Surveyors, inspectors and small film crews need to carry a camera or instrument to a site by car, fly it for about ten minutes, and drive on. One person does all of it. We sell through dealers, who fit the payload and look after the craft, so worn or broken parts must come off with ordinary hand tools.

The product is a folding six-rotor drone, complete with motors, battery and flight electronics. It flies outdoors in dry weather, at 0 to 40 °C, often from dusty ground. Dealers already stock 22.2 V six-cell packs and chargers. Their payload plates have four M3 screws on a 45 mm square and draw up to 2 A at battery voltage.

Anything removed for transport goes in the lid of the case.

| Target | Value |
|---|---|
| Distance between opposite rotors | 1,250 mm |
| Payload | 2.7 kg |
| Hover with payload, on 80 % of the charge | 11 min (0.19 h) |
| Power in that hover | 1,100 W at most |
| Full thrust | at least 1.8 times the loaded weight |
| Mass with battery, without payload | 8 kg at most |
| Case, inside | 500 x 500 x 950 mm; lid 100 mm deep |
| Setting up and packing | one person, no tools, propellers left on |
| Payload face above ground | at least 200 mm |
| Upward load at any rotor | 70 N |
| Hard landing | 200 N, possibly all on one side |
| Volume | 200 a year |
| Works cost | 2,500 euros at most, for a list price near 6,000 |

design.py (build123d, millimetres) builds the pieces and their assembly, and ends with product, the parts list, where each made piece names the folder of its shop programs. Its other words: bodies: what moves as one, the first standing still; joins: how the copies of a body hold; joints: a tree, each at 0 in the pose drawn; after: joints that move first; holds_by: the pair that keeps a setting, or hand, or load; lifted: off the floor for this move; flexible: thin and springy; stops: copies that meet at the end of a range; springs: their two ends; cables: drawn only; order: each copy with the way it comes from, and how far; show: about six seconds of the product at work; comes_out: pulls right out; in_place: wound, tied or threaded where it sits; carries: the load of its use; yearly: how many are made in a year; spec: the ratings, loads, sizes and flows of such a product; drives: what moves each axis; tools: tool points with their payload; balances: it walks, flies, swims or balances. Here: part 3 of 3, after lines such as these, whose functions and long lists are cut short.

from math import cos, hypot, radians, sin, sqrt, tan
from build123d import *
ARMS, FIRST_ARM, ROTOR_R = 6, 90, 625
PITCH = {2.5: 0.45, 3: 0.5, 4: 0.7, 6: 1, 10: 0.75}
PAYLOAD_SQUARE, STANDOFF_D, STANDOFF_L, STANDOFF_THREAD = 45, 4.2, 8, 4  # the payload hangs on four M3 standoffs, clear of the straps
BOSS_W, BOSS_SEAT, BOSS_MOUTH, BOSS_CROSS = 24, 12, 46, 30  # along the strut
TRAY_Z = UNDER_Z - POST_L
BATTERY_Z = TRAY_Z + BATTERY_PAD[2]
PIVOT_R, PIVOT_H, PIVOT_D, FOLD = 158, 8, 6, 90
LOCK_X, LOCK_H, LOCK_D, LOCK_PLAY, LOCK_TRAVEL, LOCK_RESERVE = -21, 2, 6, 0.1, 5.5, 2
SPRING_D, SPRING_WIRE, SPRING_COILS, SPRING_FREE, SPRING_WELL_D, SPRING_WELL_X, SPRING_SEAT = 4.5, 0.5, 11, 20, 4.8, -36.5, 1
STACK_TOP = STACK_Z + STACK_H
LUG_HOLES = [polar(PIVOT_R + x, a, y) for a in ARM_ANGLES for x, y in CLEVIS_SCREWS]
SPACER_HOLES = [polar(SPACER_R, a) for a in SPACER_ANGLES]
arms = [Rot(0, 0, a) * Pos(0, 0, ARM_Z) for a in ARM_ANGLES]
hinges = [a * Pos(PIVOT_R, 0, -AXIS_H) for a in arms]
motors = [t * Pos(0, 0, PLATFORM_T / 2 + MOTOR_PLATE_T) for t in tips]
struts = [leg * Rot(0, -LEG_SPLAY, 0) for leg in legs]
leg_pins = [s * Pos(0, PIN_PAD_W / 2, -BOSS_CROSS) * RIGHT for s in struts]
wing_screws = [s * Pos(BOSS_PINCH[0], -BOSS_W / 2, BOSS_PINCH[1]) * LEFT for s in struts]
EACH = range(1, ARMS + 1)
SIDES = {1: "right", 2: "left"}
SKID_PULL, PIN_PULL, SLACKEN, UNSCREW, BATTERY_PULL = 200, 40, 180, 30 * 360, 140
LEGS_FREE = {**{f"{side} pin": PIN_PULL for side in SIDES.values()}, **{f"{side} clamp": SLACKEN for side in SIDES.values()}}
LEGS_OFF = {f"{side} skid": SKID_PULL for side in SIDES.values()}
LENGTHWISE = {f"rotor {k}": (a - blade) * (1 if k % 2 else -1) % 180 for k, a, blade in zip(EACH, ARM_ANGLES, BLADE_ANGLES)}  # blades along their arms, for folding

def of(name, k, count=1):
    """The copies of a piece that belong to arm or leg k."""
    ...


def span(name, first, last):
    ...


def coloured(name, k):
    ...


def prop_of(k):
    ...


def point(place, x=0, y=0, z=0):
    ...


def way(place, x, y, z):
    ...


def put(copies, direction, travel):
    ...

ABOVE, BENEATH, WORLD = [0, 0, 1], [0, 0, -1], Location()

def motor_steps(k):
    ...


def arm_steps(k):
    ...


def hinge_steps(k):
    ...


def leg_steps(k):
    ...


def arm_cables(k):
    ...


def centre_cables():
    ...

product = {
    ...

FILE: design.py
    # The cover screws go in dry, and are locked by a nylon patch on their threads
    "joins": [
        *[join for k in EACH for join in (
            [f"Arm tube-{k}", f"Arm socket-{k}", "glue"], [f"Arm cross pin-{k}", f"Arm socket-{k}", "press"],
            [f"Arm tube-{k}", coloured("mount", k), "clamp"], [f"Arm tube-{k}", coloured("clamp cap", k), "clamp"],
            [f"Speed controller-{k}", coloured("mount", k), "glue"], [f"Stator-{k}", f"Motor base-{k}", "glue"], [f"Lead liner-{k}", f"Motor plate-{k}", "glue"],
            [f"Magnet ring-{k}", f"Flux ring-{k}", "glue"],
            [f"Flux ring-{k}", f"Bell-{k}", "glue"], [f"Port bush-{k}", f"Clevis-{k}", "snap"], [f"Motor shaft-{k}", f"Bell-{k}", "press"],
            *[[copy, f"Motor base-{k}", "glue"] for copy in of("Bearing outer ring", k, 2)], *[[copy, f"Motor shaft-{k}", "press"] for copy in of("Bearing inner ring", k, 2)],
            [f"Shaft clip-{k}", f"Motor shaft-{k}", "snap"], [f"Stop pin-{k}", f"Clevis-{k}", "press"], *[[copy, f"Arm socket-{k}", "press"] for copy in of("Pivot bush", k, 2)],
            [f"Arm outlet-{k}", "Power board-1", "solder"], [f"Arm plug-{k}", f"Arm outlet-{k}", "press"], [f"Motor plug-{k}", f"Speed controller-{k}", "press"])],
        *[[copy, f"Skid-{k}", "press"] for k in SIDES for copy in of("Foam sleeve", k, 2)],
        *[[copy, "Tray-1", "press"] for copy in span("Payload standoff", 1, 4)], *[[copy, "Deck-1", "snap"] for copy in span("Deck grommet", 1, 2)],
        ["Battery plug-1", "Battery socket-1", "press"], ["Battery pad-1", "Tray-1", "glue"], ["Strap-1", "Tray-1", "tie"], ["Strap-2", "Tray-1", "tie"],
        ["Damping pad-1", "Deck-1", "glue"], ["Flight controller-1", "Damping pad-1", "glue"],
        ["Telemetry radio-1", "Deck-1", "glue"], ["Control receiver-1", "Bottom plate-1", "glue"],
        ["Arming switch-1", "Top plate-1", "glue"],
    ],
    "joints": [
        *[{"name": f"lock {k}", "type": "slide", "on": "frame", "moves": f"lock {k}", "at": point(h, LOCK_X, 0, LOCK_H), "axis": way(h, -1, 0, 0), "range": [0, LOCK_TRAVEL]}
          for k, h in zip(EACH, hinges)],
        # A leg comes off whole and without tools: draw its pin, slacken its wing screw, and pull it out of the bracket.
        *[{"name": f"{side} pin", "type": "slide", "on": "frame", "moves": f"{side} pin", "at": point(p), "axis": way(p, 0, 0, 1), "range": [0, PIN_PULL], "comes_out": True}
          for side, p in zip(SIDES.values(), leg_pins)],
        *[{"name": f"{side} clamp", "type": "screw", "on": "frame", "moves": f"{side} clamp", "at": point(w), "axis": way(w, 0, 0, 1), "pitch": PITCH[4], "range": [0, UNSCREW], "comes_out": True}
          for side, w in zip(SIDES.values(), wing_screws)],
        *[{"name": f"{side} skid", "type": "slide", "on": "frame", "moves": f"{side} skid", "at": point(struts[k - 1], z=-BOSS_CROSS), "axis": way(struts[k - 1], 0, 0, -1),
           "range": [0, SKID_PULL], "comes_out": True, "lifted": True, "after": {f"{side} pin": PIN_PULL, f"{side} clamp": SLACKEN}, "holds_by": [f"Leg pin-{k}", f"Strut-{k}"]}
          for k, side in SIDES.items()],
        *[{"name": f"fold {k}", "type": "hinge", "on": "frame", "moves": f"arm {k}", "at": point(h), "axis": way(h, 0, 1, 0), "range": [0, FOLD], "lifted": True,
           "after": {f"lock {k}": LOCK_TRAVEL, **LEGS_FREE, **LEGS_OFF}, "holds_by": [f"Lock pin-{k}", f"Arm socket-{k}"]} for k, h in zip(EACH, hinges)],
        *[{"name": f"rotor {k}", "type": "hinge", "on": f"arm {k}", "moves": f"rotor {k}", "at": point(m, z=STACK_TOP / 2), "axis": ABOVE if k % 2 else BENEATH}
          for k, m in zip(EACH, motors)],
        # With slack straps the pack shifts 40 mm each way to trim; unplugged, it runs on and comes out. Both are one slide
        {"name": "battery trim", "type": "slide", "on": "frame", "moves": "battery", "at": [0, 0, BATTERY_Z], "axis": [0, -1, 0], "range": [-BATTERY_PULL, BATTERY_PULL],
         "comes_out": True, "holds_by": ["Strap-1", "Battery-1"]},
    ],
    "stops": [stop for k in EACH for stop in (
        {"joint": f"fold {k}", "at": 0, "between": [f"Arm socket-{k}", f"Clevis-{k}"]}, {"joint": f"fold {k}", "at": FOLD, "between": [f"Arm socket-{k}", f"Stop pin-{k}"]},
        {"joint": f"lock {k}", "at": 0, "between": [f"Lock pin-{k}", f"Arm socket-{k}"]}, {"joint": f"lock {k}", "at": LOCK_TRAVEL, "between": [f"Lock pin-{k}", f"Clevis-{k}"]})],
    "springs": [{"copy": f"Lock spring-{k}", "from": ["frame", point(h, SPRING_WELL_X, 0, LOCK_H)], "to": [f"lock {k}", point(h, LOCK_X - SPRING_SEAT, 0, LOCK_H)]}
                for k, h in zip(EACH, hinges)],
    # 220 KV gives 0.043 N m an ampere, through 0.115 ohm when warm. Loaded hover, 9.5 kg: 2590 rpm, 15.5 N, 0.525 N m and 12 A a rotor;
    # each motor then loses 23 W and runs 41 K over the air. The controllers draw 25 A at most: 1.05 N m in speeding up, 3630 rpm and 30.4 N on a charged pack, 1.9 times the loaded weight.
    "drives": [{"joint": f"rotor {k}", "by": [f"Motor base-{k}", f"Bell-{k}"], "rated": 0.7, "peak": 1.05, "speed": 3630 * 6, "brake": False} for k in EACH],
    "tools": [{"on": "Tray-1", "at": [0, 0, TRAY_Z - STANDOFF_L], "payload_kg": 2.7}],
    "balances": True,
    # Battery rail, 22.2 V (25.2 V charged), 50 A in loaded hover and 153 A peak: 180 A pack, 8 AWG pair, keyed QS8 (the hard disconnect), 8 AWG pair, shunt on the power board.
    # The pack's protection guards its charging only. Nothing in the motor feeds can open in flight: they have no fuses.
    # Each motor, limited to 25 A: XT30 outlet (30 A), 14 AWG pair through hinge and tube, 40 A controller in the tip, MR30 plug (30 A), three phase leads to the stator.
    # The three leads of an arm share a braided sleeve from the loop to the tube; they are drawn bare
    # The controllers commutate from back EMF, so there are no encoders and no brakes. Each takes a twisted throttle pair from the flight controller.
    # 5 V rail, 2 A, from the fused converter on the power board: a six-core lead to the flight controller, which also carries the voltage and current signals.
    # Satellite receiver, control receiver, telemetry radio and arming switch each have one lead to the flight controller, which feeds them.
    # The control receiver's two coaxial aerials pass the bottom plate and end in the V holder, clear of the metal.
    # Payload, 2 A from the battery rail through a 3 A fuse: a pair from the power board to the M8 socket, and two signal cores from the flight controller.
    # The arming switch and the radio's kill command take the throttle signal from all six controllers.
    "cables": [*[cable for k in EACH for cable in arm_cables(k)], *centre_cables()],
    "order": [
        {"put": ["Bottom plate-1"]},
        put(span("Leg bracket", 1, 2), BENEATH, 20), put(span("Bracket screw", 1, 8), ABOVE, 15),
        put(span("Tray post", 1, 4), BENEATH, 20), put(span("Tray screw", 1, 4), ABOVE, 15),
        put([*span("Clevis", 1, ARMS), *span("Plate spacer", 1, 4)], ABOVE, 20), put(span("Bottom screw", 1, len(LUG_HOLES + SPACER_HOLES)), BENEATH, 15),
        {"group": "mast", "steps": [{"put": ["Mast foot-1"]}, put("Mast-1", ABOVE, 20), put("Mast set screw-1", [0, 1, 0], 10)]},
        put("@mast", ABOVE, 10), put(span("Mast screw", 1, 3), BENEATH, 12),
        *[step for k, arm in zip(EACH, arms) for step in (put(f"Port bush-{k}", way(arm, -1, 0, 0), 12), put(f"Lock spring-{k}", way(arm, 1, 0, 0), 50))],
        put("Aerial holder-1", BENEATH, 10), put(span("Aerial screw", 1, 2), ABOVE, 12), put("Payload socket-1", ABOVE, 15), put("Payload socket nut-1", BENEATH, 10),
        put(span("Board spacer", 1, 3), ABOVE, 15), put(span("Board spacer screw", 1, 3), BENEATH, 12),
        {"group": "power board", "steps": [{"put": ["Power board-1"]}, put(span("Arm outlet", 1, ARMS), ABOVE, 10)]},
        put("@power board", ABOVE, 40), put(span("Board screw", 1, 3), ABOVE, 12),
        put("Battery socket-1", ABOVE, 15), put(span("Inlet screw", 1, 2), BENEATH, 10), put("Control receiver-1", ABOVE, 20),
        *[step for k in EACH for step in (*motor_steps(k), *arm_steps(k), *hinge_steps(k))],
        {"group": "top plate", "steps": [
            {"put": ["Top plate-1"]}, put(span("Deck spacer", 1, ARMS), ABOVE, 10), put(span("Deck screw", 1, ARMS), BENEATH, 12), put("Arming switch-1", BENEATH, 10)]},
        put("@top plate", ABOVE, 110), put(span("Top screw", 1, len(LUG_HOLES + SPACER_HOLES)), ABOVE, 12),
        put("Deck-1", ABOVE, 70), put(span("Deck screw", ARMS + 1, 2 * ARMS), ABOVE, 12), put(span("Deck grommet", 1, 2), ABOVE, 10),
        put("Damping pad-1", ABOVE, 10), put(["Flight controller-1", "Inertial cube-1"], ABOVE, 20), put("Telemetry radio-1", ABOVE, 20),
        {"group": "antenna", "steps": [{"put": ["Antenna plate-1"]}, put("Satellite receiver-1", ABOVE, 15), put(span("Antenna screw", 1, 2), BENEATH, 15)]},
        put("@antenna", ABOVE, 20), put("Mast set screw-2", [0, 1, 0], 10),
        {"group": "tray", "steps": [{"put": ["Tray-1"]}, put(span("Payload standoff", 1, 4), ABOVE, 12), put("Battery pad-1", ABOVE, 10)]},
        put("@tray", BENEATH, 20), put(span("Tray screw", 5, 8), BENEATH, 15),
        *[step for k in SIDES for step in leg_steps(k)],
        put([prop_of(k) for k in EACH], ABOVE, 25), put(span("Propeller cap", 1, ARMS), ABOVE, 10), put(span("Propeller screw", 1, 2 * ARMS), ABOVE, 16),
        put("Battery-1", [0, -1, 0], 200), put("Balance plug-1", [1, 0, 0], 10), {"put": span("Strap", 1, 2), "in_place": "threaded"}, put("Battery plug-1", BENEATH, 15),
    ],
    "show": [
        {"move": {**LENGTHWISE, **LEGS_FREE}, "seconds": 0.4},
        {"move": {**LEGS_OFF, **{f"lock {k}": LOCK_TRAVEL for k in EACH}}, "seconds": 0.5},
        {"move": {f"fold {k}": FOLD for k in EACH}, "seconds": 1},
        {"move": {f"fold {k}": 0 for k in EACH}, "seconds": 1},
        {"move": {**dict.fromkeys(LEGS_OFF, 0), **{f"lock {k}": 0 for k in EACH}}, "seconds": 0.5},
        {"move": dict.fromkeys(LEGS_FREE, 0), "seconds": 0.3},
        {"move": {f"rotor {k}": 540 for k in EACH}, "seconds": 0.8},
        {"move": {f"rotor {k}": 2520 for k in EACH}, "seconds": 2.2, "steady": True},
    ],
    "carries": [{"on": span("Payload standoff", 1, 4), "newtons": 27}],
    "spec": {
        "grams": 6150,
        "volts": 22.2, "watts": 1100, "run_hours": 0.19,  # hovering with the payload, on 80 % of the charge; 0.31 hours without it
        "loads": [{"on": "Motor base-1", "newtons": 70, "way": ABOVE}],
    },
}
